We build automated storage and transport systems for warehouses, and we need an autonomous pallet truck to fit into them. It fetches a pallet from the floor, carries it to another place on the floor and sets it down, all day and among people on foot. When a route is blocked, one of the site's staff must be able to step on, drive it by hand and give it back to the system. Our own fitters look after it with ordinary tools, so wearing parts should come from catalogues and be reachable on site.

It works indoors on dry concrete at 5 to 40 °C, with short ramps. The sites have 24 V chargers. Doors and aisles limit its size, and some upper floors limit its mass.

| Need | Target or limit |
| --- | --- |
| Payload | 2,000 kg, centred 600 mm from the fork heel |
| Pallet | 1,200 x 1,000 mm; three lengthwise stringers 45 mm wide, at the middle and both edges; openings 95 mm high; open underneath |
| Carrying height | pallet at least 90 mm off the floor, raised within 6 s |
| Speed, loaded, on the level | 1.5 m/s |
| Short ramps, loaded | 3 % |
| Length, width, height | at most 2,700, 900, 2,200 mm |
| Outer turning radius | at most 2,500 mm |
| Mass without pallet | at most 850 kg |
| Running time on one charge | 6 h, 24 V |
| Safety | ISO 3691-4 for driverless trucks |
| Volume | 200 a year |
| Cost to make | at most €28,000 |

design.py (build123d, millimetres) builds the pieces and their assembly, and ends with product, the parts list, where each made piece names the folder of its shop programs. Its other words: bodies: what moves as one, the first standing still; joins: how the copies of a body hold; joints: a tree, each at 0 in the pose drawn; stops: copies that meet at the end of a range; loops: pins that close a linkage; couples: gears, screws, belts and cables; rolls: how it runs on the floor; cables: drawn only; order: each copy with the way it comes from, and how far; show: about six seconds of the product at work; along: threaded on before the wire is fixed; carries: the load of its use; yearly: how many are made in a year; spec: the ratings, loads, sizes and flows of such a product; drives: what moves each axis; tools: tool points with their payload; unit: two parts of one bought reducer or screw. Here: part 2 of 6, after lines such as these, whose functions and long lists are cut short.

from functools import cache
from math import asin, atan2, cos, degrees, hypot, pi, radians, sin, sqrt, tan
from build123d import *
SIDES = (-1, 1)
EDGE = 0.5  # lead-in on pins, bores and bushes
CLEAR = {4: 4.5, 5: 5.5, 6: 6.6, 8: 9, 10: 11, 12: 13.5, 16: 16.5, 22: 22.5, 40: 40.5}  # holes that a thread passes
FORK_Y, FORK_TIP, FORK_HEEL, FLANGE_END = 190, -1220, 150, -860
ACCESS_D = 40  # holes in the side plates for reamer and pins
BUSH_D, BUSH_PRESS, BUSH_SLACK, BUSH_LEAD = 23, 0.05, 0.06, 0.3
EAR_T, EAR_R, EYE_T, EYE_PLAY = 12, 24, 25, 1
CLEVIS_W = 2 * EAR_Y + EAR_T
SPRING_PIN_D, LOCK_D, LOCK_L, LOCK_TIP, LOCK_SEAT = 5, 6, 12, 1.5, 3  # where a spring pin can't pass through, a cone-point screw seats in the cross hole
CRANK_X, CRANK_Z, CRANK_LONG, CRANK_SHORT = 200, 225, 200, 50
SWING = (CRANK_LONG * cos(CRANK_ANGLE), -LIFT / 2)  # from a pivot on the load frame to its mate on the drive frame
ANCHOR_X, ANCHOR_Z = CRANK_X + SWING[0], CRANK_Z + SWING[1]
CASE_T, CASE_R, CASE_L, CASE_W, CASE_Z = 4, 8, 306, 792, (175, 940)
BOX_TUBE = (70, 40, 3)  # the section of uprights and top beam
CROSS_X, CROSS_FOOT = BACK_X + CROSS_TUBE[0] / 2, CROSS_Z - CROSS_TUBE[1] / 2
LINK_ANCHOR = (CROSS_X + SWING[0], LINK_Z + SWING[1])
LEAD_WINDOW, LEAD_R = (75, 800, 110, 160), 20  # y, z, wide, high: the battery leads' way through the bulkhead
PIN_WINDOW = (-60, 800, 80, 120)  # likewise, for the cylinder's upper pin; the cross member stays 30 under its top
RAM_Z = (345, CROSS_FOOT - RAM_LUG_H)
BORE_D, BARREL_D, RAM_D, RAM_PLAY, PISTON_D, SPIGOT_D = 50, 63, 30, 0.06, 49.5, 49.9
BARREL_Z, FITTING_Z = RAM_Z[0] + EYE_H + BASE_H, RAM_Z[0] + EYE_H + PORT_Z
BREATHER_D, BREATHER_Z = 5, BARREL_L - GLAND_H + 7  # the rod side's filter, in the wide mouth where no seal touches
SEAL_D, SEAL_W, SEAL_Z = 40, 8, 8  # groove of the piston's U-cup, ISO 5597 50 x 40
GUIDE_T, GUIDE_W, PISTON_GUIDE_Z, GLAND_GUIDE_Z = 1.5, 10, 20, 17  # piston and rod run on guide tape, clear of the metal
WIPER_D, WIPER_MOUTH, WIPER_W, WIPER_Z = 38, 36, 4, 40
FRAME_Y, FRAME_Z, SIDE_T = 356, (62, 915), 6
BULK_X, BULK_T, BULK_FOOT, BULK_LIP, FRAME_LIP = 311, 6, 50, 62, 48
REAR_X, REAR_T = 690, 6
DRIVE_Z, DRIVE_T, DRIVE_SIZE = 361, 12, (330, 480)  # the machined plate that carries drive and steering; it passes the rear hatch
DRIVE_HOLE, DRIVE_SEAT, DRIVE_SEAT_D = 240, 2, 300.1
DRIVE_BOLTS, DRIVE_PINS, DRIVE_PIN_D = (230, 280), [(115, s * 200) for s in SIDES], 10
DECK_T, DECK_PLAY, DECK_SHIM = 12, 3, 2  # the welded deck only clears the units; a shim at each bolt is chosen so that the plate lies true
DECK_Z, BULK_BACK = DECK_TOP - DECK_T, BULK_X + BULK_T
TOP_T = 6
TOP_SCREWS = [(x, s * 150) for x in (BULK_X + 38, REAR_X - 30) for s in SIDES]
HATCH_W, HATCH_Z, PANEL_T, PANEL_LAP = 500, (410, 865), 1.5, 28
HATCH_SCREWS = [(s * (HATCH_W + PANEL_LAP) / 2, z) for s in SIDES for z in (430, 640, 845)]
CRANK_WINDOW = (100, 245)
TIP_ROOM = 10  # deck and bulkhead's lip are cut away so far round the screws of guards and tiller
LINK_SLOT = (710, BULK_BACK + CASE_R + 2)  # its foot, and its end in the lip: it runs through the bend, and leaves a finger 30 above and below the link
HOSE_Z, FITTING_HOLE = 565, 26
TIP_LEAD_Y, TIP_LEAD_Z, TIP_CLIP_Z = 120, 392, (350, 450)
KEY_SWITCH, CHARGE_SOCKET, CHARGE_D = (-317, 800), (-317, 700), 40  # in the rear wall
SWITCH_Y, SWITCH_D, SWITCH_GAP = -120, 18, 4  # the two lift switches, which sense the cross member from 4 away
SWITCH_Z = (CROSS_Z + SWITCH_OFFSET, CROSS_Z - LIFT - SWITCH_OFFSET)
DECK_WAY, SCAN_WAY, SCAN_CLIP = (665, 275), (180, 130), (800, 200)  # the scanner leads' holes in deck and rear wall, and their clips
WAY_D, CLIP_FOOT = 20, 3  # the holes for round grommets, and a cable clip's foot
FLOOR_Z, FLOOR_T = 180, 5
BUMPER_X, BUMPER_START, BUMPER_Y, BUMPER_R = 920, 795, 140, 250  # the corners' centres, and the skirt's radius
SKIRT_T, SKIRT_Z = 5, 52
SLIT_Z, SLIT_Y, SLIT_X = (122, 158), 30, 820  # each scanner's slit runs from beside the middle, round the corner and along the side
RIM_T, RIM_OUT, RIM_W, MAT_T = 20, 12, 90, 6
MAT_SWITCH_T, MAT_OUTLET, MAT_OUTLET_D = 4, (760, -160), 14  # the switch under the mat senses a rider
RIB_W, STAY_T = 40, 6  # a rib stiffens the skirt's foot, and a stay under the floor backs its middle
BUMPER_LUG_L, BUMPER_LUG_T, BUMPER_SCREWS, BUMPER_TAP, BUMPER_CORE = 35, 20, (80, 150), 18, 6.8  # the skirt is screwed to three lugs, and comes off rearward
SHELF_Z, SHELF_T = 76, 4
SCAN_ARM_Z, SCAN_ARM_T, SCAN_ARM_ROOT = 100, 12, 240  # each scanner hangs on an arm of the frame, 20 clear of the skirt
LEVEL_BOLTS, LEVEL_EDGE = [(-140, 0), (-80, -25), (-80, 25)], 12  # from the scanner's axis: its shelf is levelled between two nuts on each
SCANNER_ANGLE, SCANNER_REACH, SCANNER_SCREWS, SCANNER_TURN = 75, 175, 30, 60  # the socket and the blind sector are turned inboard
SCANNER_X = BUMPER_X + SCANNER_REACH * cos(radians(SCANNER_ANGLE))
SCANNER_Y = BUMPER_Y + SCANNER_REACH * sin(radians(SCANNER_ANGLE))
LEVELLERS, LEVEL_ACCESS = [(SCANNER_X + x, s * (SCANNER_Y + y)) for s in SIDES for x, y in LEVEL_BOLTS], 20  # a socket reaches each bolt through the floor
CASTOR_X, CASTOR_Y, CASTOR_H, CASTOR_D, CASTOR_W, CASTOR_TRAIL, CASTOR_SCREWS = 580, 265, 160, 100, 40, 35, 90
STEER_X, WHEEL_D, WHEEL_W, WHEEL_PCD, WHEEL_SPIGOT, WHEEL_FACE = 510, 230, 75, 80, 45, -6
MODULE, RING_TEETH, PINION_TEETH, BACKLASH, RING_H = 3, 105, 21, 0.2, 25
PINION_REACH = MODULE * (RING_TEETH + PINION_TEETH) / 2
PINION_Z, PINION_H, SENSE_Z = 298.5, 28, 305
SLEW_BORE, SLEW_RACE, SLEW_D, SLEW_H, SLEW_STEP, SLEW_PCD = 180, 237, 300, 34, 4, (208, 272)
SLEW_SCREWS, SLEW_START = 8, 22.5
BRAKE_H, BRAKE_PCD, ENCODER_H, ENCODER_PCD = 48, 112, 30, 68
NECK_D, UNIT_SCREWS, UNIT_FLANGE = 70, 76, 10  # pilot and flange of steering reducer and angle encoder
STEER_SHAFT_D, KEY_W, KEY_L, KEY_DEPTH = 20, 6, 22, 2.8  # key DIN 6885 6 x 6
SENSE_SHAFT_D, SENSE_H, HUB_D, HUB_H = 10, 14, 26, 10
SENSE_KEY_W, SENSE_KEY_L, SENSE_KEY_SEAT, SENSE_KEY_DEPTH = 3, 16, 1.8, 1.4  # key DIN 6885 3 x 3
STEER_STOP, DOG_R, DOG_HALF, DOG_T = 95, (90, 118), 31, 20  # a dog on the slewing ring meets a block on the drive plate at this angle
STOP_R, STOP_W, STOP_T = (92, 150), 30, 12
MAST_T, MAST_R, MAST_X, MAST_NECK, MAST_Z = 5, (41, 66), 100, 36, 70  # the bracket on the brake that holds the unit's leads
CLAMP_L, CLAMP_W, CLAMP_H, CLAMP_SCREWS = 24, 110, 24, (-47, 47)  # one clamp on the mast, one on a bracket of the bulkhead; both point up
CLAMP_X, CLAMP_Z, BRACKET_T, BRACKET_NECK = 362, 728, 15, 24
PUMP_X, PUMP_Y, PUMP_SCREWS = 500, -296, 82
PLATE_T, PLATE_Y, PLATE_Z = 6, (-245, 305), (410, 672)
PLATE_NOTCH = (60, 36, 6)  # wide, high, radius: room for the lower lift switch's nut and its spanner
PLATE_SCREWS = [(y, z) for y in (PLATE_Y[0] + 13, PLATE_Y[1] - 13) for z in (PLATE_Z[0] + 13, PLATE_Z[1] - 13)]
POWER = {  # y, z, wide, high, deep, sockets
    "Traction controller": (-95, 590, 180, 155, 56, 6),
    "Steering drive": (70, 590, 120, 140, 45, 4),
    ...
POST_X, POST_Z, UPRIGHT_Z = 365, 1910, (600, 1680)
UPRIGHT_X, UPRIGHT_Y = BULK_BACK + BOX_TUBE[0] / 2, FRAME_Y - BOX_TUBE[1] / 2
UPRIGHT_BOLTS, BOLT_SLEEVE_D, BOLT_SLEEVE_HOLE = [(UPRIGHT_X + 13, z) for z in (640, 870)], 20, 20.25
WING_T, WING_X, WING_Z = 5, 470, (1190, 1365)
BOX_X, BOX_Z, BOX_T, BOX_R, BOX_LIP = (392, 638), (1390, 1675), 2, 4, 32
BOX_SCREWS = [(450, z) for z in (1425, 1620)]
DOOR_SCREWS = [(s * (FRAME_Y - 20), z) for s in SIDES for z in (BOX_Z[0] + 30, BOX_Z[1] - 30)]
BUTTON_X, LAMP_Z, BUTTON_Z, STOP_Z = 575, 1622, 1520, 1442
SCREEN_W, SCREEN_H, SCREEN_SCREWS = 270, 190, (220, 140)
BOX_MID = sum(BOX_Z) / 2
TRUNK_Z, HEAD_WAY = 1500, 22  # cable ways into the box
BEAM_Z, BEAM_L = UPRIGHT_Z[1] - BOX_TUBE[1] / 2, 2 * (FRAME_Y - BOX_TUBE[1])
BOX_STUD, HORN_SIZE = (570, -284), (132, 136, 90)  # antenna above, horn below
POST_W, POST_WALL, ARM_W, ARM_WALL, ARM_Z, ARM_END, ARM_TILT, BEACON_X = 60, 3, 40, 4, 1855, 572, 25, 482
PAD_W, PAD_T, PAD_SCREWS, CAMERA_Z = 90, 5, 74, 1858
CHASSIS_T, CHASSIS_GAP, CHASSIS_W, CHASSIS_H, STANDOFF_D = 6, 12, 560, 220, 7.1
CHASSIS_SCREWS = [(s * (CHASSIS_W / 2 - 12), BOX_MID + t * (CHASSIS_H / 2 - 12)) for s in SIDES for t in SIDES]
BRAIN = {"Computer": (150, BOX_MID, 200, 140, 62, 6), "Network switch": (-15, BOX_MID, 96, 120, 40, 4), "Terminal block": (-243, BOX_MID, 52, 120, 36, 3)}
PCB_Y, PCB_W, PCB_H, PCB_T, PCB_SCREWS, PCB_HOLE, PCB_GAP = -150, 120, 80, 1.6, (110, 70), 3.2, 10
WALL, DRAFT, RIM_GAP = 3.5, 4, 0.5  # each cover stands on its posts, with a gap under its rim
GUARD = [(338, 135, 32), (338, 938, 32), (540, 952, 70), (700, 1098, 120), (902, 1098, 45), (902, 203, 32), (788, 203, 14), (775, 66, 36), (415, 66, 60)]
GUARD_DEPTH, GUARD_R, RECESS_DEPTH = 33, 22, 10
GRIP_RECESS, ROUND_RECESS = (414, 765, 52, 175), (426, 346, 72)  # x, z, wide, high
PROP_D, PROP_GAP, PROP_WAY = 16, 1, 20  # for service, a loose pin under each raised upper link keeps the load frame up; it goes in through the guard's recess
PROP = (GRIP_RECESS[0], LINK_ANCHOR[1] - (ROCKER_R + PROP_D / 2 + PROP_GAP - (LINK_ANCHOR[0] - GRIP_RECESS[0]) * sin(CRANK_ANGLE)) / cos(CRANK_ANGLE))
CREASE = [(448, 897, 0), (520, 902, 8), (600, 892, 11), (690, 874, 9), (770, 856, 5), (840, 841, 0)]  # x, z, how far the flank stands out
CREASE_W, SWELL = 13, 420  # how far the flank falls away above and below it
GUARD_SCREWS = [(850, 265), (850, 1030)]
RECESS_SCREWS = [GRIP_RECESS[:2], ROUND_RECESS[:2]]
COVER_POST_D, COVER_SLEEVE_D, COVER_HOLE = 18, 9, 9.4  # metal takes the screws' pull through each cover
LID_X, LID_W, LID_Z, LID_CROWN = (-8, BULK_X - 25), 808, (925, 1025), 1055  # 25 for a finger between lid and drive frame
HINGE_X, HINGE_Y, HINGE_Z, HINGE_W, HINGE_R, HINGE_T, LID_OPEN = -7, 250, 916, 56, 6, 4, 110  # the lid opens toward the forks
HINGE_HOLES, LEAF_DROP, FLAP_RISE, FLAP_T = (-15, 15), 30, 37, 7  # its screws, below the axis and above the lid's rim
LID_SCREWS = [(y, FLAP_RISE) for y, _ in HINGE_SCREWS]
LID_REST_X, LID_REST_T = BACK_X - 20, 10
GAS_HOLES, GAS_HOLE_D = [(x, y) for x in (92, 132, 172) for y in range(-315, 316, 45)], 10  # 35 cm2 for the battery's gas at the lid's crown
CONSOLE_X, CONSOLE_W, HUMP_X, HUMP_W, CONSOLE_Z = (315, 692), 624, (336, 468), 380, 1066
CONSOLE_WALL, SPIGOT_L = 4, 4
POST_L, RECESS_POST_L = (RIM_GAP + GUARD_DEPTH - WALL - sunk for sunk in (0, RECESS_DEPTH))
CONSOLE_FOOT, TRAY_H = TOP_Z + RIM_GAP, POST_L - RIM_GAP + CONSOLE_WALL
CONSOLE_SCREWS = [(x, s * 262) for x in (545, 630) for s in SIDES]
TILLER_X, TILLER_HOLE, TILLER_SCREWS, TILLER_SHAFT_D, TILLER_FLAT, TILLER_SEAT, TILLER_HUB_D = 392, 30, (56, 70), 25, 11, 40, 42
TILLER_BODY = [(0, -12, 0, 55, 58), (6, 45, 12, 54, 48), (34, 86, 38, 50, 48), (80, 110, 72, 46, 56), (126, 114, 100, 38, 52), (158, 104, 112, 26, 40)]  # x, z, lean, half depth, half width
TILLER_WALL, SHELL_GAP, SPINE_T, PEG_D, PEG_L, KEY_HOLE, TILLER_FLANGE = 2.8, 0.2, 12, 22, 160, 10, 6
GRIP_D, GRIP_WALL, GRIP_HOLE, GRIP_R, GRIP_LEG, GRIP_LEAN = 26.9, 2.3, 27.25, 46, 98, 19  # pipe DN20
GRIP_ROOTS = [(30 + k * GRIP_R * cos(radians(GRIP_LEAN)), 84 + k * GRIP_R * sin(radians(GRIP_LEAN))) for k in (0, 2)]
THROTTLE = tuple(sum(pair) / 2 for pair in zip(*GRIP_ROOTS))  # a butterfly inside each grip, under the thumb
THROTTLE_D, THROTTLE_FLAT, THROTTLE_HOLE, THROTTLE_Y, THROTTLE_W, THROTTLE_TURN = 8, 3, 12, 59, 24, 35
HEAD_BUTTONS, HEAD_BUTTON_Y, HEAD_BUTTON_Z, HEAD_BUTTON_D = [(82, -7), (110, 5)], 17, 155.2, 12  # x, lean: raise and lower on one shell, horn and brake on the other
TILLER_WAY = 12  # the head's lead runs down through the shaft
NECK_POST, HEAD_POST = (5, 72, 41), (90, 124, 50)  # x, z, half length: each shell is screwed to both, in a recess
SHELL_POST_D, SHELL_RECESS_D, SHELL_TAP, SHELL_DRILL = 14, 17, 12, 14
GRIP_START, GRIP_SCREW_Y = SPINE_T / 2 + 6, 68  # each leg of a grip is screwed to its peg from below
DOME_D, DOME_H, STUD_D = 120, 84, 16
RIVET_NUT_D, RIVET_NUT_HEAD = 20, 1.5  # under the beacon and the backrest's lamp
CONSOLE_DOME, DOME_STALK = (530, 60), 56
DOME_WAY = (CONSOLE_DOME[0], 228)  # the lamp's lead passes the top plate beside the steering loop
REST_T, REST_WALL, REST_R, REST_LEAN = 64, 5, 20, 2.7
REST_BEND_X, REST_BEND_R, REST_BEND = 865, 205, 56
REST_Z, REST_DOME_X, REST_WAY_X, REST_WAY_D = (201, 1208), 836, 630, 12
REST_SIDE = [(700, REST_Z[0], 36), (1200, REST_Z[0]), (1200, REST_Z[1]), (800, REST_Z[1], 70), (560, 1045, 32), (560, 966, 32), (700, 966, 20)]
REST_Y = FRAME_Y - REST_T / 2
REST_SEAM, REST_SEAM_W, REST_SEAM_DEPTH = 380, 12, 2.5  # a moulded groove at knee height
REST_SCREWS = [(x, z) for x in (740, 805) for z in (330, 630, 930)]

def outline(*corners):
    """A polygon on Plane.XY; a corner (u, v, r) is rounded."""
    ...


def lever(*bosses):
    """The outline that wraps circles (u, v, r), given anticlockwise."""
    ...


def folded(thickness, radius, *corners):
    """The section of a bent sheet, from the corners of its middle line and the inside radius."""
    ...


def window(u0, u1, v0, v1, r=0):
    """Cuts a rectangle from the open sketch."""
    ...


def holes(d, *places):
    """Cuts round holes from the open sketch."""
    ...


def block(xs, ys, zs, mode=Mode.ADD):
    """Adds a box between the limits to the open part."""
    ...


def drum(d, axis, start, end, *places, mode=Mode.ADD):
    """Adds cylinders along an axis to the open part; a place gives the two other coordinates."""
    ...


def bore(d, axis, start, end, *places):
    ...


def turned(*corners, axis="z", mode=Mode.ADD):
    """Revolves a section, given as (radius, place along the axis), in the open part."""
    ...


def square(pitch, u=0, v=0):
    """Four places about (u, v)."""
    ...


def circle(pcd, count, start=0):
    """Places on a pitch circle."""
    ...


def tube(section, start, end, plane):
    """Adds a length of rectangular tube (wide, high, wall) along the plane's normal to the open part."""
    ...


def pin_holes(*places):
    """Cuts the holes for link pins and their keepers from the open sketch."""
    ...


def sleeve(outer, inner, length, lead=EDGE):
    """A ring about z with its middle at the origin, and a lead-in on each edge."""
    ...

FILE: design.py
# ---------------------------------------------------------------- drive frame


def make_bulkhead():
    z0, z1 = FRAME_Z
    mid = BULK_X + BULK_T / 2
    with BuildPart() as bulkhead:
        with BuildSketch(Plane.XZ):
            add(folded(BULK_T, CASE_R, (BULK_X - BULK_FOOT, z0 + BULK_T / 2), (mid, z0 + BULK_T / 2), (mid, z1 - BULK_T / 2), (BULK_X + BULK_LIP, z1 - BULK_T / 2)))
        extrude(amount=FRAME_Y, both=True)
        with BuildSketch(Plane.YZ.offset(mid)):
            for s in SIDES:
                add(outline((s * 250, 0), (s * 250, z0 + 22), (s * FRAME_Y, 150), (s * (FRAME_Y + 1), 150), (s * (FRAME_Y + 1), 0)))
                with Locations((s * FRAME_Y, z1)):  # the uprights pass here
                    Rectangle(2 * BOX_TUBE[1] + 8, 44)
                with Locations((s * FORK_Y, sum(CRANK_WINDOW) / 2)):
                    RectangleRounded(CLEVIS_W + 10, CRANK_WINDOW[1] - CRANK_WINDOW[0], 6)
                with Locations((s * TIP_LEAD_Y, TIP_LEAD_Z)):
                    Circle(WAY_D / 2)
            with Locations(LEAD_WINDOW[:2]):
                RectangleRounded(*LEAD_WINDOW[2:], LEAD_R)
            with Locations(PIN_WINDOW[:2]):
                RectangleRounded(*PIN_WINDOW[2:], 8)
            with Locations((0, FITTING_Z)):
                Circle(FITTING_HOLE / 2)
            with Locations(*[(SWITCH_Y, z) for z in SWITCH_Z]):
                Circle(SWITCH_D / 2)
            with Locations(*PLATE_SCREWS):
                Circle(3)
        extrude(amount=2 * BULK_LIP, both=True, mode=Mode.SUBTRACT)
        for s in SIDES:
            block((0, LINK_SLOT[1]), [s * FORK_Y + t * (EYE_T / 2 + EYE_PLAY) for t in SIDES], (LINK_SLOT[0], z1), Mode.SUBTRACT)
        with Locations((TILLER_X, 0, z1)):
            Box(*[pitch + 2 * TIP_ROOM for pitch in TILLER_SCREWS], 2 * BULK_T, mode=Mode.SUBTRACT)
        bore(6, "z", z1 - 10, z1, *TOP_SCREWS[:2])
    return bulkhead.part


def make_deck():  # about the steering axis, its underside on z = 0
    with BuildPart() as deck:
        with BuildSketch():
            with Locations(((BULK_BACK + REAR_X) / 2 - STEER_X, 0)):
                Rectangle(REAR_X - BULK_BACK, 2 * FRAME_Y)
            holes(SLEW_D + 2 * DECK_PLAY, (0, 0))
            SlotCenterToCenter(2 * PINION_REACH, NECK_D + 2 * DECK_PLAY, rotation=90, mode=Mode.SUBTRACT)
            holes(12, *square(DRIVE_BOLTS))
            holes(DRIVE_PIN_D, *DRIVE_PINS)
            holes(WAY_D, *[(DECK_WAY[0] - STEER_X, s * DECK_WAY[1]) for s in SIDES])
            holes(2 * TIP_ROOM, *[(ROUND_RECESS[0] - STEER_X, s * FRAME_Y) for s in SIDES])
        extrude(amount=DECK_T)
    return deck.part


def make_drive_plate():  # likewise; its seat and two pilots set the mesh of both pinions
    with BuildPart() as plate:
        with BuildSketch():
            RectangleRounded(*DRIVE_SIZE, 40)
            holes(DRIVE_HOLE, (0, 0))
            holes(CLEAR[10], *circle(SLEW_PCD[1], SLEW_SCREWS, SLEW_START))
            holes(CLEAR[12], *square(DRIVE_BOLTS))
            holes(DRIVE_PIN_D, *DRIVE_PINS)
            for s in SIDES:
                holes(NECK_D, (0, s * PINION_REACH))
                holes(6, *square(UNIT_SCREWS, 0, s * PINION_REACH))
        extrude(amount=DRIVE_T)
        bore(DRIVE_SEAT_D, "z", 0, DRIVE_SEAT)  # centres the slewing bearing
    return plate.part


def make_side_plate():  # the guard's outline, carried forward to the bulkhead
    with BuildPart() as plate:
        with BuildSketch(Plane.XZ):
            add(outline((BULK_X, 150), (BULK_X, GUARD[1][1] - 2, 10), *GUARD[2:5], (GUARD[5][0], FLOOR_Z), (BUMPER_START, FLOOR_Z),
                        (BUMPER_START, FRAME_Z[0]), (GUARD[8][0] - 6, FRAME_Z[0], 60)))
            holes(CLEAR[12], *UPRIGHT_BOLTS)
            holes(ACCESS_D, (ANCHOR_X, ANCHOR_Z), LINK_ANCHOR)  # behind the guard
            holes(PROP_WAY, PROP)
            holes(CLEAR[10], *[(PUMP_X + s * PUMP_SCREWS / 2, HOSE_Z) for s in SIDES])
            holes(6, *GUARD_SCREWS, *RECESS_SCREWS, *REST_SCREWS)
        extrude(amount=SIDE_T / 2, both=True)
    return plate.part


def make_rear_wall():
    mid, top = REAR_X + REAR_T / 2, FRAME_Z[1] - REAR_T / 2
    with BuildPart() as wall:
        with BuildSketch(Plane.XZ):
            add(folded(REAR_T, CASE_R, (mid, FRAME_Z[0]), (mid, top), (REAR_X + REAR_T - FRAME_LIP, top)))
        extrude(amount=FRAME_Y, both=True)
        with BuildSketch(Plane.YZ.offset(mid)):
            with Locations((0, sum(HATCH_Z) / 2)):
                RectangleRounded(HATCH_W, HATCH_Z[1] - HATCH_Z[0], 30)
            with Locations(*HATCH_SCREWS):
                Circle(3)
            with Locations(*[(s * SCAN_WAY[0], SCAN_WAY[1]) for s in SIDES]):
                Circle(WAY_D / 2)
            for place, d in ((KEY_SWITCH, 22), (CHARGE_SOCKET, CHARGE_D)):
                with Locations(place):
                    Circle(CLEAR[d] / 2)
        extrude(amount=REAR_T, both=True, mode=Mode.SUBTRACT)
        bore(6, "z", top - REAR_T, top + REAR_T, *TOP_SCREWS[2:])
    return wall.part


def make_crank_lug():  # about its pin
    front, top = BULK_BACK - ANCHOR_X, DECK_Z - ANCHOR_Z
    with BuildPart() as lug:
        with BuildSketch(Plane.XZ):
            add(outline((-EAR_R, 0), (EAR_R, 0), (EAR_R + 12, top), (front, top), (front, CRANK_WINDOW[1] + 12 - ANCHOR_Z)))
            Circle(EAR_R)
            holes(BUSH_D, (0, 0))
        extrude(amount=EYE_T / 2, both=True)
    return lug.part


def make_cylinder_ear():  # about its pin; its tail is slim where the torque tube swings past
    back, foot, waist = BULK_X - CROSS_X, FRAME_Z[0] + 24 - RAM_Z[0], CRANK_Z - RAM_Z[0]
    with BuildPart() as ear:
        with BuildSketch(Plane.XZ):
            add(outline((back, foot), (back, EAR_R), (-EAR_R, EAR_R, EAR_R), (-EAR_R, -70, 40), (back - 25, waist, 40), (back - 25, foot)))
            pin_holes((0, 0))
        extrude(amount=EAR_T / 2, both=True)
    return ear.part


def make_link_ear():  # about its pin
    root = BULK_BACK - CROSS_X - SWING[0]
    with BuildPart() as ear:
        with BuildSketch(Plane.XZ):
            add(outline((root, -50), (0, -EAR_R), (0, EAR_R), (root, 50)))
            Circle(EAR_R)
            pin_holes((0, 0))
            holes(CLEAR[PROP_D], (PROP[0] - LINK_ANCHOR[0], PROP[1] - LINK_ANCHOR[1]))
        extrude(amount=EAR_T / 2, both=True)
    return ear.part


def make_castor_plate():  # about the castor's swivel
    with BuildPart() as plate:
        with BuildSketch():
            add(outline((-62, -60, 15), (REAR_X - CASTOR_X, -60), (REAR_X - CASTOR_X, FRAME_Y - CASTOR_Y), (-62, FRAME_Y - CASTOR_Y)))
            holes(10, *square(CASTOR_SCREWS))
        extrude(amount=EAR_T / 2, both=True)
    return plate.part


def stern(radius):
    """The two rounded rear corners, in plan, of a piece that follows the bumper at this radius."""
    return [(BUMPER_X + radius, s * (BUMPER_Y + radius), radius) for s in SIDES]


def make_floor_plate():
    radius = BUMPER_R + 6
    with BuildPart() as floor:
        with BuildSketch():
            side = [(BUMPER_START, BUMPER_Y + radius), (BUMPER_START, FRAME_Y), (REAR_X + REAR_T, FRAME_Y)]
            add(outline(*stern(radius), *side, *[(x, -y) for x, y in side[::-1]]))
            holes(MAT_OUTLET_D + 1, MAT_OUTLET)
            holes(LEVEL_ACCESS, *LEVELLERS)
        extrude(amount=-FLOOR_T)
    return floor.part


def make_bumper_skirt():  # rolled, with a slit for each scanner
    radius, beyond = BUMPER_R - SKIRT_T / 2, 2 * BUMPER_R
    with BuildPart() as skirt:
        with BuildSketch(Plane.XY.offset(SKIRT_Z)):
            add(folded(SKIRT_T, BUMPER_R - SKIRT_T, (BUMPER_START, -BUMPER_Y - radius), *[c[:2] for c in stern(radius)], (BUMPER_START, BUMPER_Y + radius)))
        extrude(amount=FLOOR_Z - FLOOR_T - SKIRT_Z)
        for s in SIDES:
            block((SLIT_X, BUMPER_X + beyond), (s * SLIT_Y, s * beyond), SLIT_Z, Mode.SUBTRACT)
        bore(CLEAR[8], "y", -beyond, beyond, *[(BUMPER_START + BUMPER_LUG_T / 2, z) for z in BUMPER_SCREWS])
        bore(CLEAR[8], "x", BUMPER_X, BUMPER_X + beyond, *[(0, z) for z in BUMPER_SCREWS])
    return skirt.part


def make_bumper_rib():
    outer, inner = BUMPER_R - SKIRT_T, BUMPER_R - SKIRT_T - RIB_W
    end = [(BUMPER_START, BUMPER_Y + outer), (BUMPER_START, BUMPER_Y + inner, 8)]
    with BuildPart() as rib:
        with BuildSketch():
            add(outline(*stern(outer), *end, *stern(inner)[::-1], *[(c[0], -c[1], *c[2:]) for c in end[::-1]]))
        extrude(amount=SKIRT_T)
    return rib.part


def make_bumper_stay():
    with BuildPart() as stay:
        block((REAR_X + REAR_T, BUMPER_X + BUMPER_R - SKIRT_T - BUMPER_LUG_L), (-STAY_T / 2, STAY_T / 2), (FRAME_Z[0], FLOOR_Z - FLOOR_T))
    return stay.part


def make_bumper_lug():  # the skirt lies on x = 0
    screws = [(0, z) for z in BUMPER_SCREWS]
    with BuildPart() as lug:
        block((-BUMPER_LUG_L, 0), (-BUMPER_LUG_T / 2, BUMPER_LUG_T / 2), (FRAME_Z[0], FLOOR_Z - FLOOR_T))
        bore(8, "x", -BUMPER_TAP, 0, *screws)
        bore(BUMPER_CORE, "x", -BUMPER_LUG_L, 0, *screws)
    return lug.part


def make_scanner_arm():  # the far one, about its scanner's axis; it lies in the corner of rear wall and side plate
    wall, side, corner = REAR_X + REAR_T - SCANNER_X, FRAME_Y - SCANNER_Y, BUMPER_START - SCANNER_X
    tip, half = (v + LEVEL_EDGE for v in LEVEL_BOLTS[2])
    with BuildPart() as arm:
        with BuildSketch():
            add(outline((wall, SCAN_ARM_ROOT - SCANNER_Y), (tip, -half, 10), (tip, half, 10), (corner - 5, half, 10), (corner - 15, side), (wall + 8, side), (wall, side - 8)))
            holes(8, *LEVEL_BOLTS)
        extrude(amount=SCAN_ARM_T / 2, both=True)
    return arm.part


def make_scanner_shelf():  # likewise
    with BuildPart() as shelf:
        with BuildSketch():
            front, inner, outer = [(x, y, LEVEL_EDGE) for x, y in LEVEL_BOLTS]
            add(lever(front, inner, (0, 0, SCANNER_SCREWS + 10), outer))
            holes(CLEAR[8], *LEVEL_BOLTS)
            holes(CLEAR[5], *circle(2 * SCANNER_SCREWS, 2, SCANNER_TURN))
        extrude(amount=SHELF_T / 2, both=True)
    return shelf.part


def make_bumper_rim():
    outer, inner = BUMPER_R + RIM_OUT, BUMPER_R + RIM_OUT - RIM_W
    wall = FRAME_Y + SIDE_T + 1
    with BuildPart() as rim:
        with BuildSketch():
            end = [(BUMPER_START, BUMPER_Y + outer, 8), (BUMPER_START, wall), (GUARD[5][0] + 2, wall), (GUARD[5][0] + 2, BUMPER_Y + inner, 8)]
            add(outline(*stern(outer), *end, *stern(inner)[::-1], *[(c[0], -c[1], *c[2:]) for c in end[::-1]]))
        extrude(amount=RIM_T)
    return rim.part


def standing_place():
    """The outline of the floor inside the bumper's rim."""
    radius = BUMPER_R + RIM_OUT - RIM_W - 2
    return outline(*stern(radius), (REAR_X + 14, BUMPER_Y + radius, 10), (REAR_X + 14, -BUMPER_Y - radius, 10))


def make_floor_mat():
    with BuildPart() as mat:
        extrude(standing_place(), MAT_T)
    return mat.part


def make_top_plate():
    with BuildPart() as plate:
        with BuildSketch():
            with Locations(((BULK_X + REAR_X + REAR_T) / 2, 0)):
                Rectangle(REAR_X + REAR_T - BULK_X, 2 * FRAME_Y - 1)
            for s in SIDES:
                window(BULK_X - 1, BULK_BACK + BOX_TUBE[0] + 1, *sorted((s * (FRAME_Y - BOX_TUBE[1] - 1), s * FRAME_Y)))
            holes(CLEAR[6], *TOP_SCREWS)
            holes(6, *CONSOLE_SCREWS, *square(TILLER_SCREWS, TILLER_X))
            holes(WAY_D, (TILLER_X, 0), DOME_WAY, (REST_WAY_X, REST_Y))
        extrude(amount=TOP_T)
    return plate.part


def make_service_panel():
    with BuildPart() as panel:
        with BuildSketch(Plane.YZ):
            with Locations((0, sum(HATCH_Z) / 2)):
                RectangleRounded(HATCH_W + 2 * PANEL_LAP, HATCH_Z[1] - HATCH_Z[0] + PANEL_LAP, 15)
            holes(CLEAR[6], *HATCH_SCREWS)
            with Locations((0, HATCH_Z[0] + 60), (0, HATCH_Z[1] - 60)):  # cooling air
                with GridLocations(130, 16, 3, 4):
                    SlotOverall(100, 6, mode=Mode.SUBTRACT)
        extrude(amount=PANEL_T)
    return panel.part


def device_screws(y, z, wide, high, *rest):
    """The fixing holes in the flange of a bought device."""
    return square((wide - 20, high - 14), y, z) if wide > 100 else [(y, z + s * (high - 14) / 2) for s in SIDES]


def make_controller_plate():  # spreads the controllers' heat into the bulkhead
    with BuildPart() as plate:
        with BuildSketch(Plane.YZ):
            with Locations((sum(PLATE_Y) / 2, sum(PLATE_Z) / 2)):
                RectangleRounded(PLATE_Y[1] - PLATE_Y[0], PLATE_Z[1] - PLATE_Z[0], 8)
            with Locations((SWITCH_Y, SWITCH_Z[1])):
                RectangleRounded(*PLATE_NOTCH, mode=Mode.SUBTRACT)
            holes(CLEAR[6], *PLATE_SCREWS)
            holes(5, *[p for size in POWER.values() for p in device_screws(*size)])
        extrude(amount=PLATE_T)
    return plate.part


# ---------------------------------------------------------------- steering gears

RING_SCREWS = circle(SLEW_PCD[0], SLEW_SCREWS, SLEW_START)
DOG_SCREWS = [RING_SCREWS[0], RING_SCREWS[-1]]


def spur(teeth):
    """The outline of an involute gear, 20 degrees, with a tooth on +x."""
    pitch = MODULE * teeth / 2
    base, tip, root = pitch * cos(radians(20)), pitch + MODULE, pitch - 1.25 * MODULE
    low = max(base + 0.05, pitch - 0.9 * MODULE)

    def half(r):
        roll = sqrt(r * r / base / base - 1)
        return (pi * MODULE / 2 - BACKLASH) / 2 / pitch + tan(radians(20)) - radians(20) - roll + atan2(roll, 1)

    def at(r, turn):
        return (r * cos(turn), r * sin(turn))

    step, radii = 2 * pi / teeth, (low, (low + tip) / 2, tip)
    with BuildLine() as tooth:
        ThreePointArc(*[at(r, -half(r)) for r in radii])
        Line(at(tip, -half(tip)), at(tip, half(tip)))
        ThreePointArc(*[at(r, half(r)) for r in radii[::-1]])
        Polyline(at(low, half(low)), at(root, half(low) + 0.3 / root), at(root, step - half(low) - 0.3 / root), at(low, step - half(low)))
    return Face(Wire([place * edge for place in PolarLocations(0, teeth) for edge in tooth.edges()]))


def make_ring_gear():
    with BuildPart() as gear:
        with BuildSketch():
            add(spur(RING_TEETH))
            holes(SLEW_BORE, (0, 0))
            holes(CLEAR[10], *RING_SCREWS)
        extrude(amount=RING_H)
        turned((0, 0), (SLEW_BORE / 2 + 1, 0), (SLEW_BORE / 2, 1), (0, 1), mode=Mode.SUBTRACT)
    return gear.part


def make_steering_pinion():
    with BuildPart() as pinion:
        with BuildSketch():
            add(spur(PINION_TEETH))
            holes(STEER_SHAFT_D, (0, 0))
            window(0, STEER_SHAFT_D / 2 + KEY_DEPTH, -KEY_W / 2, KEY_W / 2)
        extrude(amount=PINION_H)
    return pinion.part


def make_encoder_pinion():
    with BuildPart() as pinion:
        with BuildSketch():
            add(spur(PINION_TEETH))
        extrude(amount=SENSE_H)
        drum(HUB_D, "z", SENSE_H, SENSE_H + HUB_H)
        bore(SENSE_SHAFT_D, "z", 0, SENSE_H + HUB_H)
        block((0, SENSE_SHAFT_D / 2 + SENSE_KEY_DEPTH), (-SENSE_KEY_W / 2, SENSE_KEY_W / 2), (0, SENSE_H + HUB_H), Mode.SUBTRACT)
    return pinion.part


def make_steering_dog():  # under two of the ring's screws
    inner, outer = DOG_R
    with BuildPart() as dog:
        with BuildSketch():
            Circle(outer)
            add(outline((0, 0), *circle(4 * outer, 1, -DOG_HALF), *circle(4 * outer, 1, DOG_HALF)), mode=Mode.INTERSECT)
            holes(2 * inner, (0, 0))
            holes(CLEAR[10], *DOG_SCREWS)
        extrude(amount=DOG_T)
    return dog.part


def make_stop_block():
    with BuildPart() as stop:
        with BuildSketch():
            RectangleRounded(STOP_R[1] - STOP_R[0], STOP_W, 2)
        extrude(amount=STOP_T)
    return stop.part


def make_cable_mast():  # a ring under the brake's screws, and an arm bent up from it
    (inner, outer), mid, top = MAST_R, MAST_X - MAST_T / 2, MAST_Z + CLAMP_L / 2
    with BuildPart() as mast:
        with BuildSketch(Plane.XZ):
            add(folded(MAST_T, MAST_T, (0, MAST_T / 2), (mid, MAST_T / 2), (mid, top)))
        extrude(amount=MAST_NECK / 2, both=True)
        drum(2 * outer, "z", 0, MAST_T)
        with BuildSketch(Plane.YZ.offset(MAST_X)):
            with Locations((0, MAST_Z)):
                RectangleRounded(CLAMP_W + 4, CLAMP_L, 4)
        extrude(amount=-MAST_T)
        bore(2 * inner, "z", 0, MAST_T)
        bore(CLEAR[6], "z", 0, MAST_T, *circle(BRAKE_PCD, 3, 60))
        bore(6, "x", MAST_X - MAST_T, MAST_X, *[(y, MAST_Z) for y in CLAMP_SCREWS])
    return mast.part


def make_clamp_bracket():  # a T between the bulkhead's two windows, from the clamp's face
    root, neck, half = BULK_BACK - CLAMP_X, BRACKET_NECK / 2, CLAMP_W / 2
    side = [(0, half), (-BRACKET_T, half, 4), (-BRACKET_T, neck, 8), (root, neck)]
    with BuildPart() as bracket:
        with BuildSketch():
            add(outline(*side, *[(c[0], -c[1], *c[2:]) for c in side[::-1]]))
        extrude(amount=BRACKET_T / 2, both=True)
        bore(6, "x", -BRACKET_T, 0, *[(y, 0) for y in CLAMP_SCREWS])
    return bracket.part


# ---------------------------------------------------------------- portal


def make_upright():  # the near one, its outer face toward -y
    with BuildPart() as upright:
        tube(BOX_TUBE, *UPRIGHT_Z, Plane.XY)
        bore(BOLT_SLEEVE_HOLE, "y", -BOX_TUBE[1], BOX_TUBE[1], *[(x - UPRIGHT_X, z) for x, z in UPRIGHT_BOLTS])
        bore(WAY_D, "x", 0, BOX_TUBE[0], (0, TRUNK_Z))
    return upright.part


def make_bolt_sleeve():  # welded through the upright, so that the bolt can't crush it
    return sleeve(BOLT_SLEEVE_D, CLEAR[12], BOX_TUBE[1])


def make_top_beam():
    with BuildPart() as beam:
        tube(BOX_TUBE, -BEAM_L / 2, BEAM_L / 2, Plane.XZ)
        bore(HEAD_WAY, "x", 20, BOX_TUBE[0])
        bore(HEAD_WAY, "z", 10, BOX_TUBE[1], (POST_X - UPRIGHT_X, 0))
    return beam.part


def make_wing():  # carries the control box
    front, back, top = BULK_BACK + 8, BULK_BACK + BOX_TUBE[0] - 8, UPRIGHT_Z[1] - 4
    with BuildPart() as wing:
        with BuildSketch(Plane.XZ) as sketch:
            with BuildLine():
                Polyline((back, WING_Z[0]), (front, WING_Z[0]), (front, top), (WING_X, top), (WING_X, WING_Z[1]))
                RadiusArc((WING_X, WING_Z[1]), (back, WING_Z[0]), -200)
            make_face()
            fillet(sketch.vertices().group_by(Axis.Y)[-1], 18)
            holes(CLEAR[6], *BOX_SCREWS)
        extrude(amount=WING_T / 2, both=True)
    return wing.part


def make_sensor_pad():
    with BuildPart() as pad:
        with BuildSketch():
            RectangleRounded(PAD_W, PAD_W, 8)
            holes(HEAD_WAY, (0, 0))
            holes(5, *square(PAD_SCREWS))
        extrude(amount=PAD_T)
    return pad.part


def make_sensor_post():
    with BuildPart() as post:
        tube((POST_W, POST_W, POST_WALL), UPRIGHT_Z[1] + PAD_T, POST_Z - PAD_T, Plane.XY)
        bore(HEAD_WAY, "x", -POST_W, 0, (0, CAMERA_Z))
        bore(HEAD_WAY, "x", 0, POST_W, (0, ARM_Z))
    return post.part


def make_sensor_arm():  # from its bevelled end
    with BuildPart() as arm:
        tube((ARM_W, ARM_W, ARM_WALL), POST_X + POST_W / 2 - ARM_END, ARM_W, Plane.YZ)
        split(bisect_by=Plane((0, 0, 0), z_dir=(cos(radians(ARM_TILT)), 0, -sin(radians(ARM_TILT)))), keep=Keep.BOTTOM)
        bore(RIVET_NUT_D, "z", 0, ARM_W, (BEACON_X - ARM_END, 0))
    return arm.part


def make_box_shell():  # front and both ends of the control box, with lips for the door
    front, back, end = BOX_X[0] + BOX_T / 2, BOX_X[1] - BOX_T / 2, FRAME_Y - BOX_T / 2
    with BuildPart() as shell:
        with BuildSketch(Plane.XY.offset(BOX_Z[0])):
            add(folded(BOX_T, BOX_R, (back, BOX_LIP - FRAME_Y), (back, -end), (front, -end), (front, end), (back, end), (back, FRAME_Y - BOX_LIP)))
        extrude(amount=BOX_Z[1] - BOX_Z[0])
        bore(CLEAR[22], "y", -FRAME_Y, FRAME_Y, *[(BUTTON_X, z) for z in (LAMP_Z, BUTTON_Z, STOP_Z)])
        bore(8.7, "y", -FRAME_Y, FRAME_Y, *BOX_SCREWS)  # clinch nuts M6
        bore(6.4, "x", back - BOX_T, back + BOX_T, *DOOR_SCREWS)  # clinch nuts M5
        bore(STANDOFF_D, "x", front - BOX_T, front + BOX_T, *CHASSIS_SCREWS)
        bore(WAY_D, "x", front - BOX_T, front + BOX_T, *[(s * UPRIGHT_Y, TRUNK_Z) for s in SIDES])
        bore(HEAD_WAY, "x", front - BOX_T, front + BOX_T, (0, BEAM_Z))
    return shell.part


def make_box_plate():  # roof and floor of the control box
    with BuildPart() as plate:
        with BuildSketch():
            with Locations((sum(BOX_X) / 2, 0)):
                RectangleRounded(BOX_X[1] - BOX_X[0] - 2 * BOX_T, 2 * (FRAME_Y - BOX_T), BOX_R)
            holes(CLEAR[16], BOX_STUD)
        extrude(amount=BOX_T)
    return plate.part

def make_box_door():
    with BuildPart() as door:
        with BuildSketch(Plane.YZ):
            with Locations((0, BOX_MID)):
                RectangleRounded(2 * FRAME_Y - 10, BOX_Z[1] - BOX_Z[0], 8)
                RectangleRounded(SCREEN_SCREWS[0] - 18, SCREEN_SCREWS[1] - 18, 4, mode=Mode.SUBTRACT)
            holes(CLEAR[5], *DOOR_SCREWS)
            holes(CLEAR[4], *square(SCREEN_SCREWS, 0, BOX_MID))
        extrude(amount=BOX_T)
    return door.part


def make_chassis_plate():
    with BuildPart() as plate:
        with BuildSketch(Plane.YZ):
            with Locations((0, BOX_MID)):
                RectangleRounded(CHASSIS_W, CHASSIS_H, 6)
            holes(CLEAR[5], *CHASSIS_SCREWS)
            holes(5, *[p for size in BRAIN.values() for p in device_screws(*size)])
            holes(4.2, *square(PCB_SCREWS, PCB_Y, BOX_MID))  # standoffs M3
        extrude(amount=CHASSIS_T)
    return plate.part


def make_lamp_board():  # fuses the 24 V in the box, and switches lamps, beacon and horn
    with BuildPart() as board:
        with BuildSketch():
            Rectangle(PCB_W, PCB_H)
            holes(PCB_HOLE, *square(PCB_SCREWS))
        extrude(amount=PCB_T)
    return board.part


# ---------------------------------------------------------------- covers


def hood(plan, height, radius, inset=0, below=0):
    """A drafted body with a round top edge, standing on Plane.XY. inset shrinks it by a wall; below lengthens it past its rim."""
    with BuildPart() as body:
        with BuildSketch(Plane.XY.offset(-below)):
            add(plan)
            if inset or below:
                offset(amount=below * tan(radians(DRAFT)) - inset)
        extrude(amount=height + below - inset, taper=DRAFT)
        fillet(body.edges().group_by(Axis.Z)[-1], radius - inset)
    return body.part


def guard_body(inset=0, below=0):
    """The side guard as one solid, lying on its rim: x and y are the truck's length and height."""
    face = GUARD_DEPTH - inset
    with BuildPart() as body:
        add(hood(outline(*GUARD), GUARD_DEPTH, GUARD_R, inset, below))
        grow = inset * tan(radians(30))
        with BuildSketch(Plane.XY.offset(face - RECESS_DEPTH)):
            for x, z, wide, *high in (GRIP_RECESS, ROUND_RECESS):
                with Locations((x, z)):
                    SlotOverall(high[0] - 14 + 2 * grow, wide - 14 + 2 * grow, rotation=90) if high else Circle(wide / 2 - 7 + grow)
        extrude(amount=2 * RECESS_DEPTH, taper=-30, mode=Mode.SUBTRACT)
        *floors, flank = body.faces().filter_by(Plane.XY).sort_by(Axis.Z)[1:]
        fillet([edge for rim in flank.inner_wires() for edge in rim.edges()], 7 - inset)
        fillet([edge for floor in floors for edge in floor.edges()], 3 + inset)
        for x, z, rise in CREASE:  # the flank swells up to a crease, which fades toward the rear
            ridge = z - inset * tan(atan2(rise, CREASE_W) / 2)
            with BuildSketch(Plane.YZ.offset(x)):
                add(outline((z - SWELL, face - 3), (z - SWELL, face - 1), (ridge, face + rise - 0.5, 10 - inset),
                            (ridge + CREASE_W, face - 1), (ridge + CREASE_W, face - 3)))
        loft()
    return body.part


def make_side_guard():
    with BuildPart() as guard:
        add(guard_body())
        add(guard_body(WALL, 1), mode=Mode.SUBTRACT)
        bore(COVER_HOLE, "z", 0, GUARD_DEPTH + 1, *GUARD_SCREWS, *RECESS_SCREWS)
        bore(PROP_WAY, "z", 0, GUARD_DEPTH + 1, PROP)
    return guard.part


def make_far_guard():
    with BuildPart() as guard:
        add(mirror(make_side_guard(), Plane.XZ, mode=Mode.PRIVATE))
    return guard.part


def cover_post(length):
    """A post whose spigot passes through the cover."""
    with BuildPart() as post:
        turned((CLEAR[6] / 2, 0), (COVER_POST_D / 2 - EDGE, 0), (COVER_POST_D / 2, EDGE), (COVER_POST_D / 2, length), (COVER_SLEEVE_D / 2, length),
               (COVER_SLEEVE_D / 2, length + SPIGOT_L), (CLEAR[6] / 2, length + SPIGOT_L))
    return post.part


def make_cover_post():
    return cover_post(POST_L)


def make_recess_post():
    return cover_post(RECESS_POST_L)


def lid_body(inset=0, below=0):
    """The battery lid as one solid, with its rim on z = 0."""
    x0, x1 = LID_X
    height, half = LID_Z[1] - LID_Z[0], LID_W / 2
    with BuildPart() as body:
        add(hood(outline((x0, -half, 26), (x1, -half, 26), (x1, half, 26), (x0, half, 26)), height, 16, inset, below))
        with BuildSketch(Plane.XY.offset(height - inset)):  # the raised panel
            with Locations((x0 + 140, 0)):
                RectangleRounded(210, LID_W - 70, 50)
            if inset:
                offset(amount=-inset * tan(radians(27.5)))
        extrude(amount=LID_CROWN - LID_Z[1], taper=35)
        fillet(body.edges().group_by(Axis.Z)[-1], 20 - inset)
    return body.part


def lid_wall(rim=0):
    """The inside of the lid's front wall, as a plane that looks toward the forks from the middle of a rim at this height."""
    return Plane((LID_X[0] + WALL, 0, rim), x_dir=(0, -1, 0), z_dir=(-cos(radians(DRAFT)), 0, sin(radians(DRAFT))))


def make_battery_lid():
    with BuildPart() as lid:
        add(lid_body())
        add(lid_body(WALL, 1), mode=Mode.SUBTRACT)
        with Locations(lid_wall()):
            with Locations(*LID_SCREWS):
                Cylinder(COVER_HOLE / 2, 4 * WALL, mode=Mode.SUBTRACT)
        bore(GAS_HOLE_D, "z", 50, 150, *GAS_HOLES)
    return lid.part


def make_lid_rest():  # bonded inside the lid's end wall, it stands on the edge of the battery case
    foot, head = CASE_Z[1], LID_Z[1] - 22
    wall = [(LID_X[0] + WALL + (z - LID_Z[0]) * tan(radians(DRAFT)), z) for z in (head, foot)]
    with BuildPart() as rest:
        with BuildSketch(Plane.XZ):
            add(outline(*wall, (CASE_T + 10, foot), (CASE_T + 10, foot + 16), (CASE_T + 4, head)))
        extrude(amount=LID_REST_T / 2, both=True)
    return rest.part


def console_body(inset=0, below=0):
    """The console as one solid, with its rim on z = 0: a low tray and the hump that carries the tiller."""
    x0, x1 = CONSOLE_X
    half = CONSOLE_W / 2
    with BuildPart() as body:
        add(hood(outline((x0, -half, 45), (x1, -half, 45), (x1, half, 45), (x0, half, 45)), TRAY_H, 12, inset, below))
        add(hood(outline(*[(x, s * HUMP_W / 2, 55) for x, s in zip((*HUMP_X, *HUMP_X[::-1]), (-1, -1, 1, 1))]), CONSOLE_Z - CONSOLE_FOOT, 20, inset, below))
        tray = body.faces().filter_by(Plane.XY).sort_by(Axis.Z)[1]
        fillet(tray.inner_wires()[0].edges(), 6 + inset)
    return body.part


def make_console():
    with BuildPart() as console:
        add(console_body())
        add(console_body(CONSOLE_WALL, 1), mode=Mode.SUBTRACT)
        bore(COVER_HOLE, "z", 10, 50, *CONSOLE_SCREWS)
        bore(CLEAR[16], "z", 10, 50, CONSOLE_DOME)
        bore(TILLER_HOLE, "z", 100, 160, (TILLER_X, 0))
    return console.part


def backrest_line():
    """The plane that the backrest rises from, leaning toward the forks, and its middle line in that plane."""
    with BuildLine(mode=Mode.PRIVATE) as middle:
        Line((500, 0), (REST_BEND_X, 0))
        JernArc((REST_BEND_X, 0), (1, 0), REST_BEND_R, -REST_BEND)
    return Plane.XY.offset(REST_Z[0] - 60).rotated((0, -REST_LEAN, 0)), middle.wire()


def backrest_seam(inset):
    """What the V-groove round the backrest takes away."""
    (foot, middle), wall = backrest_line(), inset * hypot(1, 2 * REST_SEAM_DEPTH / REST_SEAM_W)
    with BuildPart() as seam:
        with BuildSketch(foot.offset(REST_SEAM)):
            SlotArc(middle, 2 * REST_T)
        extrude(amount=REST_SEAM_W, both=True)
        for s in SIDES:
            for rise, grow in ((0, -1), (s * REST_SEAM_W, 1)):
                with BuildSketch(foot.offset(REST_SEAM + rise)):
                    SlotArc(middle, REST_T - 2 * wall + 2 * grow * REST_SEAM_DEPTH)
            loft(ruled=True, mode=Mode.SUBTRACT)
    return seam.part


def backrest_body(inset=0):
    """The backrest as one solid: it runs along the far side and turns the rear corner."""
    (z0, z1), (foot, middle) = REST_Z, backrest_line()
    with BuildPart() as body:
        with BuildSketch(foot):
            SlotArc(middle, REST_T - 2 * inset)
        extrude(amount=z1 - z0 + 120)
        with BuildSketch(Plane.XZ):
            add(outline(*REST_SIDE))
            if inset:
                offset(amount=-inset)
        extrude(amount=300, both=True, mode=Mode.INTERSECT)
        rim = body.faces().filter_by(lambda f: abs(f.normal_at().Y) < 1e-6)
        fillet(rim.edges() - rim.edges().filter_by(Axis.Y), REST_R - inset)
        add(backrest_seam(inset), mode=Mode.SUBTRACT)
    return body.part


def make_backrest():
    with BuildPart() as rest:
        add(backrest_body())
        add(backrest_body(REST_WALL), mode=Mode.SUBTRACT)
        bore(COVER_HOLE, "y", -REST_T, REST_T, *REST_SCREWS)
        bore(REST_WAY_D, "y", 10, REST_T, *GUARD_SCREWS)  # room for the tips of the guard's screws
        bore(RIVET_NUT_D, "z", REST_Z[1] - 15, REST_Z[1] + 1, (REST_DOME_X, 0))
        bore(REST_WAY_D, "z", REST_SIDE[5][1] - 1, REST_SIDE[5][1] + 15, (REST_WAY_X, 0))  # the lamp's lead
    return rest.part


def make_backrest_sleeve():
    return sleeve(COVER_SLEEVE_D, COVER_SLEEVE_D - 2, REST_T, 0)


def tiller_body(inset=0, below=0):
    """Half of the tiller's neck and head, lying on the middle plane, lofted through leaning sections."""
    slope, last = tan(radians(DRAFT)), len(TILLER_BODY) - 1
    with BuildPart() as body:
        for k, (x, z, lean, deep, wide) in enumerate(TILLER_BODY):
            end = (k == last) - (k == 0)
            way = Vector(sin(radians(lean)), cos(radians(lean)), 1.5 * slope * end).normalized()
            foot, top, r = deep - inset + below * slope, deep - inset - (wide - inset) * slope, 0.75 * min(deep, wide) - inset
            section = Plane((x, z, 0), (-way.Y, way.X, 0), way)
            with BuildSketch(section):
                add(outline((-foot, -below), (foot, -below), (top, wide - inset, r), (-top, wide - inset, r)))
        loft()
        if inset:
            split(bisect_by=section.offset(-inset), keep=Keep.BOTTOM)
        nose = body.faces().filter_by(GeomType.PLANE).sort_by(Axis.X)[-1]
        fillet(nose.edges().sort_by(Axis.Z)[1:], 12 - inset)
        r = SHELL_RECESS_D / 2 + inset * tan(radians(22.5))
        for x, z, floor in (NECK_POST, HEAD_POST):
            dish = Pos(x, z, floor - SHELL_GAP / 2 - inset) * (Plane.XZ * outline((0, 0), (r, 0, 3 + inset), (r + 10, 10), (0, 10)))
            revolve(dish, Axis((x, z, 0), (0, 0, 1)), mode=Mode.SUBTRACT)
            fillet(body.edges(Select.LAST).filter_by(GeomType.BSPLINE).filter_by(lambda e: max((v.center() - Vector(x, z, v.Z)).length for v in e.vertices()) < r + 10), 5 - inset)
    return body.part


def button_seats(side=1):
    """Where the buttons stand on the near (1) or the far (-1) shell, with z out of it."""
    return [Plane((x, side * HEAD_BUTTON_Z, HEAD_BUTTON_Y), z_dir=(sin(radians(lean)), side * cos(radians(lean)), tan(radians(DRAFT)))) for x, lean in HEAD_BUTTONS]


def tiller_half():
    """What both shells of the tiller have in common."""
    with BuildPart() as shell:
        add(tiller_body())
        add(tiller_body(TILLER_WALL, 1), mode=Mode.SUBTRACT)
        split(bisect_by=Plane.XZ, keep=Keep.BOTTOM)
        bore(GRIP_HOLE, "z", 0, 70, *GRIP_ROOTS)
        bore(THROTTLE_HOLE, "z", 0, 70, THROTTLE)
        bore(COVER_HOLE, "z", 0, 70, NECK_POST[:2], HEAD_POST[:2])
        with Locations(*button_seats()):
            Cylinder(HEAD_BUTTON_D / 2, 4 * TILLER_WALL, mode=Mode.SUBTRACT)
    return shell.part


def make_tiller_shell():
    with BuildPart() as shell:
        add(tiller_half())
        bore(KEY_HOLE, "z", 0, 70, (0, TILLER_SEAT / 2))  # for the key of the hub's set screw
    return shell.part


def make_far_tiller_shell():
    with BuildPart() as shell:
        add(mirror(tiller_half(), Plane.XZ, mode=Mode.PRIVATE))
    return shell.part


def make_tiller_hub():
    with BuildPart() as hub:
        add(sleeve(TILLER_HUB_D, TILLER_SHAFT_D, TILLER_SEAT))
        bore(8, "x", 0, TILLER_HUB_D)
    return hub.part


def make_tiller_spine():  # carries the grips inside the shells
    (x0, z0), (x1, z1), foot = *GRIP_ROOTS, TILLER_HUB_D / 2
    with BuildPart() as spine:
        with BuildSketch(Plane.XZ):
            add(lever((x0, z0, EAR_R), (x1, z1, EAR_R)))
            add(outline((-foot, TILLER_SEAT), (foot, TILLER_SEAT), (x0 + 30, z0), (x0 - 12, z0 + 12), (-foot, TILLER_SEAT + 30)))
            with Locations(NECK_POST[:2], HEAD_POST[:2]):
                Circle(SHELL_POST_D + 1)
            holes(SHELL_POST_D + 0.3, NECK_POST[:2], HEAD_POST[:2])
            holes(PEG_D + 0.3, *GRIP_ROOTS)
            holes(CLEAR[22], THROTTLE)
            window(-TILLER_WAY / 2 - 1, TILLER_WAY / 2 + 1, 0, TILLER_SEAT + 15, 4)
        extrude(amount=SPINE_T / 2, both=True)
    return spine.part


def make_tiller_peg():
    with BuildPart() as peg:
        drum(PEG_D, "z", -PEG_L / 2, PEG_L / 2)
        bore(5, "y", -PEG_D, PEG_D, *[(0, s * GRIP_SCREW_Y) for s in SIDES])
    return peg.part


def shell_post(end):
    """A post through the tiller's spine; its spigots pass through the shells, and take the screws' pull."""
    r, spigot, core = SHELL_POST_D / 2, COVER_SLEEVE_D / 2, 2.5
    half = [(r, end - TILLER_WALL), (spigot, end - TILLER_WALL), (spigot, end), (3, end), (3, end - SHELL_TAP), (core, end - SHELL_TAP), (core, end - SHELL_DRILL),
            (0, end - SHELL_DRILL - core * tan(radians(20)))]
    with BuildPart() as post:
        turned(*half, *[(u, -v) for u, v in half[::-1]])
    return post.part


def make_neck_post():
    return shell_post(NECK_POST[2])


def make_head_post():
    return shell_post(HEAD_POST[2])


def make_tiller_grip():  # a U of pipe; its legs start on y = 0 and point along +y
    with BuildPart() as grip:
        with BuildLine():
            Line((0, 0), (0, GRIP_LEG))
            JernArc((0, GRIP_LEG), (0, 1), GRIP_R, -180)
            Line((2 * GRIP_R, GRIP_LEG), (2 * GRIP_R, 0))
        with BuildSketch(Plane.XZ):
            Circle(GRIP_D / 2)
            holes(GRIP_D - 2 * GRIP_WALL, (0, 0))
        sweep()
        bore(CLEAR[5], "z", -GRIP_D, 0, *[(x, GRIP_SCREW_Y - GRIP_START) for x in (0, 2 * GRIP_R)])
    return grip.part


# ---------------------------------------------------------------- standard parts

CAP_HEAD = {3: (5.5, 2.5), 4: (7, 3), 5: (8.5, 4), 6: (10, 5), 8: (13, 6), 10: (16, 8), 12: (18, 10)}  # head, key
BUTTON_HEAD = {4: (7.6, 2.2, 2.5), 5: (9.5, 2.75, 3), 6: (10.5, 3.3, 4), 8: (14, 4.4, 5)}  # head, height, key
PITCH = {3: 0.5, 4: 0.7, 5: 0.8, 6: 1, 8: 1.25, 10: 1.5, 12: 1.75}


def hexagon(across, z0, z1, mode=Mode.ADD):
    """Adds a hexagon about z to the open part."""
    with BuildSketch(Plane.XY.offset(z0)) as sketch:
        RegularPolygon(across / 2, 6, major_radius=False)
    extrude(sketch.sketch, z1 - z0, mode=mode)


@cache
def cap_screw(d, length):  # ISO 4762
    head, key = CAP_HEAD[d]
    with BuildPart() as screw:
        turned((0, -length), (d / 2 - 0.4, -length), (d / 2, 0.4 - length), (d / 2, 0), (head / 2, 0), (head / 2, 0.9 * d), (head / 2 - 0.1 * d, d), (0, d))
        hexagon(key, 0.45 * d, d, Mode.SUBTRACT)
    return screw.part


@cache
def button_screw(d, length):  # ISO 7380
    head, high, key = BUTTON_HEAD[d]
    with BuildPart() as screw:
        turned((0, -length), (d / 2 - 0.4, -length), (d / 2, 0.4 - length), (d / 2, 0), (head / 2, 0), (head / 2, 0.2 * high), (0.4 * head, 0.65 * high),
               (0.26 * head, high), (0, high))
        hexagon(key, 0.4 * high, high, Mode.SUBTRACT)
    return screw.part


@cache
def flange_screw(length):  # ISO 7380-2 M6
    with BuildPart() as screw:
        turned((0, -length), (2.6, -length), (3, 0.4 - length), (3, 0), (6.8, 0), (6.8, 1.2), (5.2, 1.2), (4.2, 2.4), (2.7, 3.3), (0, 3.3))
        hexagon(4, 1.3, 3.3, Mode.SUBTRACT)
    return screw.part


def make_levelling_bolt():  # ISO 4017 M8 x 50
    with BuildPart() as bolt:
        turned((0, -50), (3.4, -50), (4, -49.4), (4, 0), (0, 0))
        hexagon(13, 0, 5.3)
    return bolt.part


def set_screw(d, length):  # ISO 4026
    with BuildPart() as screw:
        drum(d, "z", -length, 0)
        hexagon(d / 2, -0.6 * d, 0, Mode.SUBTRACT)
    return screw.part


def make_lock_screw():  # ISO 4027, its tip on z = 0
    cone = (LOCK_D - LOCK_TIP) / 2
    with BuildPart() as screw:
        turned((0, 0), (LOCK_TIP / 2, 0), (LOCK_D / 2, cone), (LOCK_D / 2, LOCK_L), (0, LOCK_L))
        hexagon(LOCK_D / 2, LOCK_L - 0.6 * LOCK_D, LOCK_L, Mode.SUBTRACT)
    return screw.part


@cache
def nut(d, across, high):
    with BuildPart() as part:
        hexagon(across, 0, high)
        bore(d, "z", 0, high)
    return part.part


def make_portal_nut():  # ISO 7040 M12
    with BuildPart() as part:
        hexagon(18, 0, 10.8)
        turned((0, 10.8), (8.4, 10.8), (7.2, 14.4), (0, 14.4))
        bore(12, "z", 0, 14.4)
    return part.part


@cache
def ring(outer, inner, high, start=0):
    with BuildPart() as part:
        drum(outer, "z", start, start + high)
        bore(inner, "z", start, start + high)
    return part.part


@cache
def clinch_nut(d, shank, body, high):
    with BuildPart() as part:
        turned((d / 2, -0.9), (shank / 2, -0.9), (shank / 2, 0), (body / 2, 0), (body / 2, high), (d / 2, high))
    return part.part


def make_rivet_nut():  # once set, its knurled shank also bulges behind the wall
    r, shank = STUD_D / 2, RIVET_NUT_D / 2 + 0.04
    with BuildPart() as part:
        turned((r, -15), (shank - EDGE, -15), (shank, EDGE - 15), (shank, 0), (12, 0), (12, RIVET_NUT_HEAD), (r, RIVET_NUT_HEAD))
    return part.part


def make_bore_seal():  # a U-cup about its middle, open toward the oil; its lips are drawn into bore and groove
    r0, r1, z = SEAL_D / 2, BORE_D / 2, SEAL_W / 2 - 0.4
    with BuildPart() as seal:
        turned((r0 + 0.1, z), (r0 + 0.1, 0), (r0 - 0.4, -z), (r0 + 1.4, -z), ((r0 + r1) / 2, 0), (r1 - 1.4, -z), (r1 + 0.4, -z), (r1 - 0.1, 0), (r1 - 0.1, z))
    return seal.part


def guide_tape(inner):  # a strip laid round its groove, about its middle; its scarf joint is left out
    return ring(inner + 2 * GUIDE_T, inner, GUIDE_W - 0.3, 0.15 - GUIDE_W / 2)


def make_wiper():  # about the middle of its groove; its lip stands out of the gland and is drawn into the rod
    r, z = RAM_D / 2, WIPER_W / 2
    with BuildPart() as wiper:
        turned((r + 0.6, -z), (WIPER_D / 2, -z), (WIPER_D / 2, z), (WIPER_MOUTH / 2 - 0.2, z), (r + 1.2, z + 4), (r - 0.3, z + 4), (r + 0.6, z))
    return wiper.part


def make_breather():  # its stud along -z
    with BuildPart() as breather:
        drum(BREATHER_D, "z", -4.5, 0)
        hexagon(8, 0, 3)
        turned((0, 3), (3.2, 3), (2.2, 9), (0, 9))
        bore(2.5, "z", -4.5, 3)
    return breather.part


def make_hinge_leaf():  # about the hinge's axis, with the pin
    half = HINGE_W / 2
    with BuildPart() as leaf:
        block((-HINGE_X - HINGE_T, -HINGE_X), (-half, half), (-LEAF_DROP - 12, 0))
        drum(2 * HINGE_R, "y", -half, half)
        block((-2 * HINGE_R, 2 * HINGE_R), (-half / 2, half / 2), (-HINGE_R - 1, HINGE_R), Mode.SUBTRACT)
        drum(HINGE_R, "y", -half, half)
        bore(CLEAR[6], "x", 0, -HINGE_X, *[(y, -LEAF_DROP) for y in HINGE_HOLES])
    return leaf.part


FLAP_FACE = Plane(Pos(-HINGE_X, 0, -HINGE_Z) * lid_wall(LID_Z[0]).location)  # where the lid lies on a hinge


def make_hinge_flap():  # about the hinge's axis; it is thin where it passes between lid and case
    half, step, top = HINGE_W / 2 - 0.05, CASE_Z[1] - LID_Z[0] + 4, FLAP_RISE + 12
    with BuildPart() as flap:
        for wide, low, high, thick in ((half, HINGE_Z - LID_Z[0], 0, 2.5), (HINGE_W, 0, step, 2.5), (HINGE_W, step, top, FLAP_T)):
            with BuildSketch(FLAP_FACE):
                with Locations((0, (low + high) / 2)):
                    Rectangle(wide, high - low)
            extrude(amount=-thick)
        drum(2 * HINGE_R, "y", -half / 2, half / 2)
        bore(HINGE_R + 0.02, "y", -half, half)
        with Locations(FLAP_FACE):
            with Locations(*[(y, FLAP_RISE) for y in HINGE_HOLES]):
                Cylinder(3, 2 * FLAP_T, mode=Mode.SUBTRACT)
    return flap.part
